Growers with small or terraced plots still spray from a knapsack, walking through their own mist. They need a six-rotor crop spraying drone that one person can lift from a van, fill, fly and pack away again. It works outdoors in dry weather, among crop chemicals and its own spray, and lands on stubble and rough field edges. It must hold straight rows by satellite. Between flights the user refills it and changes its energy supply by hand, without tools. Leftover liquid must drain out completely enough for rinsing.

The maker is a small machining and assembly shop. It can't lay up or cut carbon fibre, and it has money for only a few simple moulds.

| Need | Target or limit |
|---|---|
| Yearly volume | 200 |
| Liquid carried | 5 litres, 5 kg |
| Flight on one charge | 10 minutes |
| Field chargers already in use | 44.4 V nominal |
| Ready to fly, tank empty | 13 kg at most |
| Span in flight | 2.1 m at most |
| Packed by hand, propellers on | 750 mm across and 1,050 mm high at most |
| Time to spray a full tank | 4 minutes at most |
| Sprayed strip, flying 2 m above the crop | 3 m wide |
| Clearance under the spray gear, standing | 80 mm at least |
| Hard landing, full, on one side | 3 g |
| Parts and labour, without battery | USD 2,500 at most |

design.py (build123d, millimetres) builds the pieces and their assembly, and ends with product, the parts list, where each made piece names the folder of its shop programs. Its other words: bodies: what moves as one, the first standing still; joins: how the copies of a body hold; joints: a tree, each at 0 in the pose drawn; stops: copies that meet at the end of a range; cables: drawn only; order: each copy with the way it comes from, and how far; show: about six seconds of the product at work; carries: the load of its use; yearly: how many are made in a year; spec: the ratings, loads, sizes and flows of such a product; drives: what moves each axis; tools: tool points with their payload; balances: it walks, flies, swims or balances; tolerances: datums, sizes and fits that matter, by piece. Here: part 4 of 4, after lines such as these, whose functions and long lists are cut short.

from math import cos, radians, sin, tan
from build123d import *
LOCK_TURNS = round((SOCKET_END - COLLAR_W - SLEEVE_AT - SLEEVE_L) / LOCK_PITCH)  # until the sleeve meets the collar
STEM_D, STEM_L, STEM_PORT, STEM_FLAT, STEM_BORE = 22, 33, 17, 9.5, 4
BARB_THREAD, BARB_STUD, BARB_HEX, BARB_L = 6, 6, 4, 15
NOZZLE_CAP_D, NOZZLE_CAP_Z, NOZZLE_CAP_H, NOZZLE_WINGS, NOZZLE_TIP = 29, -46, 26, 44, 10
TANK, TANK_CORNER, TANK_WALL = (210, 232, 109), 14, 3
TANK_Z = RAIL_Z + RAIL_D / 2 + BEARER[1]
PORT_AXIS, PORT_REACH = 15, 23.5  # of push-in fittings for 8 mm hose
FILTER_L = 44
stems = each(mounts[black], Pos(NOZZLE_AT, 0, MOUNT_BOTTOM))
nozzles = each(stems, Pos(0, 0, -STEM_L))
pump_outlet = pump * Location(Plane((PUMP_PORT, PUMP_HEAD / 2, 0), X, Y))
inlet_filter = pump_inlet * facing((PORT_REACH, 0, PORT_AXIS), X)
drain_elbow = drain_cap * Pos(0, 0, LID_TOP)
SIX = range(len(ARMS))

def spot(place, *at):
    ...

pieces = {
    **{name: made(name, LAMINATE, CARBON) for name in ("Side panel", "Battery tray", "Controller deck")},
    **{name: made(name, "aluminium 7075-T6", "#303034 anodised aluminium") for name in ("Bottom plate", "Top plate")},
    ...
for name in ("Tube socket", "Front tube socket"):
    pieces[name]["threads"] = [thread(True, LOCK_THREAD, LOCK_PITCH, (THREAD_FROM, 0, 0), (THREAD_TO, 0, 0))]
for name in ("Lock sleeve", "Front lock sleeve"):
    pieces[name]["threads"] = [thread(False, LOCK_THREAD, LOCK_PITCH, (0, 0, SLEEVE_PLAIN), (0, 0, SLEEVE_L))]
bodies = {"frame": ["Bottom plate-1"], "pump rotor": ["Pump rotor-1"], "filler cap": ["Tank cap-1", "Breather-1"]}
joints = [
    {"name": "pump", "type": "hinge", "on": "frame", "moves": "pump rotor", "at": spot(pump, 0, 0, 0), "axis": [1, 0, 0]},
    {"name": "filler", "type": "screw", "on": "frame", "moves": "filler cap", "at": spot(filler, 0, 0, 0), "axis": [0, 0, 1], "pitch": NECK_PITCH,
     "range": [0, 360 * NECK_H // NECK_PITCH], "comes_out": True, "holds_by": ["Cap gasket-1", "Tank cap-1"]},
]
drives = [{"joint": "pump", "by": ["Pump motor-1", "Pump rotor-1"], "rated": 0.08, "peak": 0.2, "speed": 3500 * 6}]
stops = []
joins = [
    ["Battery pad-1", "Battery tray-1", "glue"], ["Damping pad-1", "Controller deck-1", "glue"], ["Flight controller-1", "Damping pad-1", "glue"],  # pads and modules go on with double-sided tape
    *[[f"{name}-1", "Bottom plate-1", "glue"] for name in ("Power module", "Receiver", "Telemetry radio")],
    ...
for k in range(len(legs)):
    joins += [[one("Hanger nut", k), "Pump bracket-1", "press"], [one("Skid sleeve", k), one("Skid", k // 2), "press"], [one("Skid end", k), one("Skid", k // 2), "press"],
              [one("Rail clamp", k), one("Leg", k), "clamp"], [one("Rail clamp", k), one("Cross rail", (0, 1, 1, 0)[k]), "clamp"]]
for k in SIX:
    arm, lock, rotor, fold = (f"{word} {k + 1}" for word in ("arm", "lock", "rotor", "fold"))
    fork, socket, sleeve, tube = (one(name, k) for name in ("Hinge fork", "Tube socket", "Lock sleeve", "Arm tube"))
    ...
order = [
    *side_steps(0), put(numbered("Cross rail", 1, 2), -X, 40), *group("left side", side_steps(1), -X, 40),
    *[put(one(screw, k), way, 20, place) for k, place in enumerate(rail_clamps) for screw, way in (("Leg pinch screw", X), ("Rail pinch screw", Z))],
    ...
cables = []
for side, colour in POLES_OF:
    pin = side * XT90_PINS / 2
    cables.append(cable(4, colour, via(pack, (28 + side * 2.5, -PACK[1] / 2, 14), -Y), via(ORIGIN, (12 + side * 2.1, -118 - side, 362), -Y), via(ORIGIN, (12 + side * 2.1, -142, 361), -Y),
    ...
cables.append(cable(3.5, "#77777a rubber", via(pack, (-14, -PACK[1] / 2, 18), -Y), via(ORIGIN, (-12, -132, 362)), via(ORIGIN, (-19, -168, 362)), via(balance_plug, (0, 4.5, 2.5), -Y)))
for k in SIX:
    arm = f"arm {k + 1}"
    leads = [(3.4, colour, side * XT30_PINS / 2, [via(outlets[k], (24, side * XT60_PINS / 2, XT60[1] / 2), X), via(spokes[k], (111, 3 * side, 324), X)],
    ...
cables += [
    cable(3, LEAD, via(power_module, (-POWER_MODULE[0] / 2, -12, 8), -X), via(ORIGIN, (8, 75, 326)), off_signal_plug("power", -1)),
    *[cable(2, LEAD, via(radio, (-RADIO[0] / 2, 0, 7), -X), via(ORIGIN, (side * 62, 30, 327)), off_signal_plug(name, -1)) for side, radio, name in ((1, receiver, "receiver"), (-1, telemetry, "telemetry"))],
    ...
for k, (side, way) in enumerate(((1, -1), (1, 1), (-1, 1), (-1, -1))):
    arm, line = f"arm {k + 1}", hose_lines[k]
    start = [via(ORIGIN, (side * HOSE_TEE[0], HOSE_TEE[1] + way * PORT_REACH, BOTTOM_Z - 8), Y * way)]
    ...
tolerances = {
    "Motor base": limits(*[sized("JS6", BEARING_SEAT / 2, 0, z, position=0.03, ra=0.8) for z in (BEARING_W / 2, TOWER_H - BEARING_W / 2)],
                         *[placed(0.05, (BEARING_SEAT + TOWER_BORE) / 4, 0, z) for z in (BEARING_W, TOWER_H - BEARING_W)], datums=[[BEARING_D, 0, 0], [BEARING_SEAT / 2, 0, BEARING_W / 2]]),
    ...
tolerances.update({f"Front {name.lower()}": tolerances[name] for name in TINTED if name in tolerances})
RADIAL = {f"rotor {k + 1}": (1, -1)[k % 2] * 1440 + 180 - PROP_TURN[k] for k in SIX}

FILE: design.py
product = {
    "name": "Six-rotor crop spraying drone, 5 litres",
    "yearly": 200,
    "pieces": pieces,
    "bodies": bodies,
    "joins": joins,
    "joints": joints,
    "stops": stops,
    "drives": drives,
    "tools": [{"on": "Tank-1", "at": [0, 0, TANK_Z + TANK[2] / 2], "payload_kg": 5}],
    "balances": True,
    "cables": cables,
    "order": order,
    "show": [
        {"move": {**RADIAL, "pump": 2880}, "seconds": 3, "steady": True},
        {"move": {f"lock {k + 1}": 360 * LOCK_TURNS for k in SIX}, "seconds": 1},
        {"move": {f"fold {k + 1}": 25 for k in SIX}, "seconds": 1},
        {"move": {f"fold {k + 1}": 0 for k in SIX}, "seconds": 1},
        {"move": {f"lock {k + 1}": 0 for k in SIX}, "seconds": 0.5},
    ],
    "carries": [{"on": ["Tank-1"], "newtons": 50}],
    "tolerances": tolerances,
    "spec": {
        "grams": 10400,
        "volts": 44.4, "watts": 1800, "run_hours": 0.17, "use": "outdoor", "rpm": 3230,
        "flows": [
            {"of": "water", "bar": 0, "in": [0, 0, TANK_Z + TANK[2] / 2], "out": spot(drain_elbow, PORT_REACH - 2, 0, PORT_AXIS), "bore": 3},
            {"of": "water", "bar": 3, "in": spot(inlet_filter, 0, 0, FILTER_L - 2), "out": spot(pump_outlet, PORT_REACH - 2, 0, PORT_AXIS), "bore": 4},
            *[{"of": "water", "bar": 3, "in": spot(stem, 2 - STEM_FLAT - BARB_L, 0, -STEM_PORT), "out": spot(nozzle, 0, 0, NOZZLE_CAP_Z - NOZZLE_CAP_H - NOZZLE_TIP + 2.5), "bore": 1}
              for stem, nozzle in zip(stems, nozzles)],
        ],
    },
}
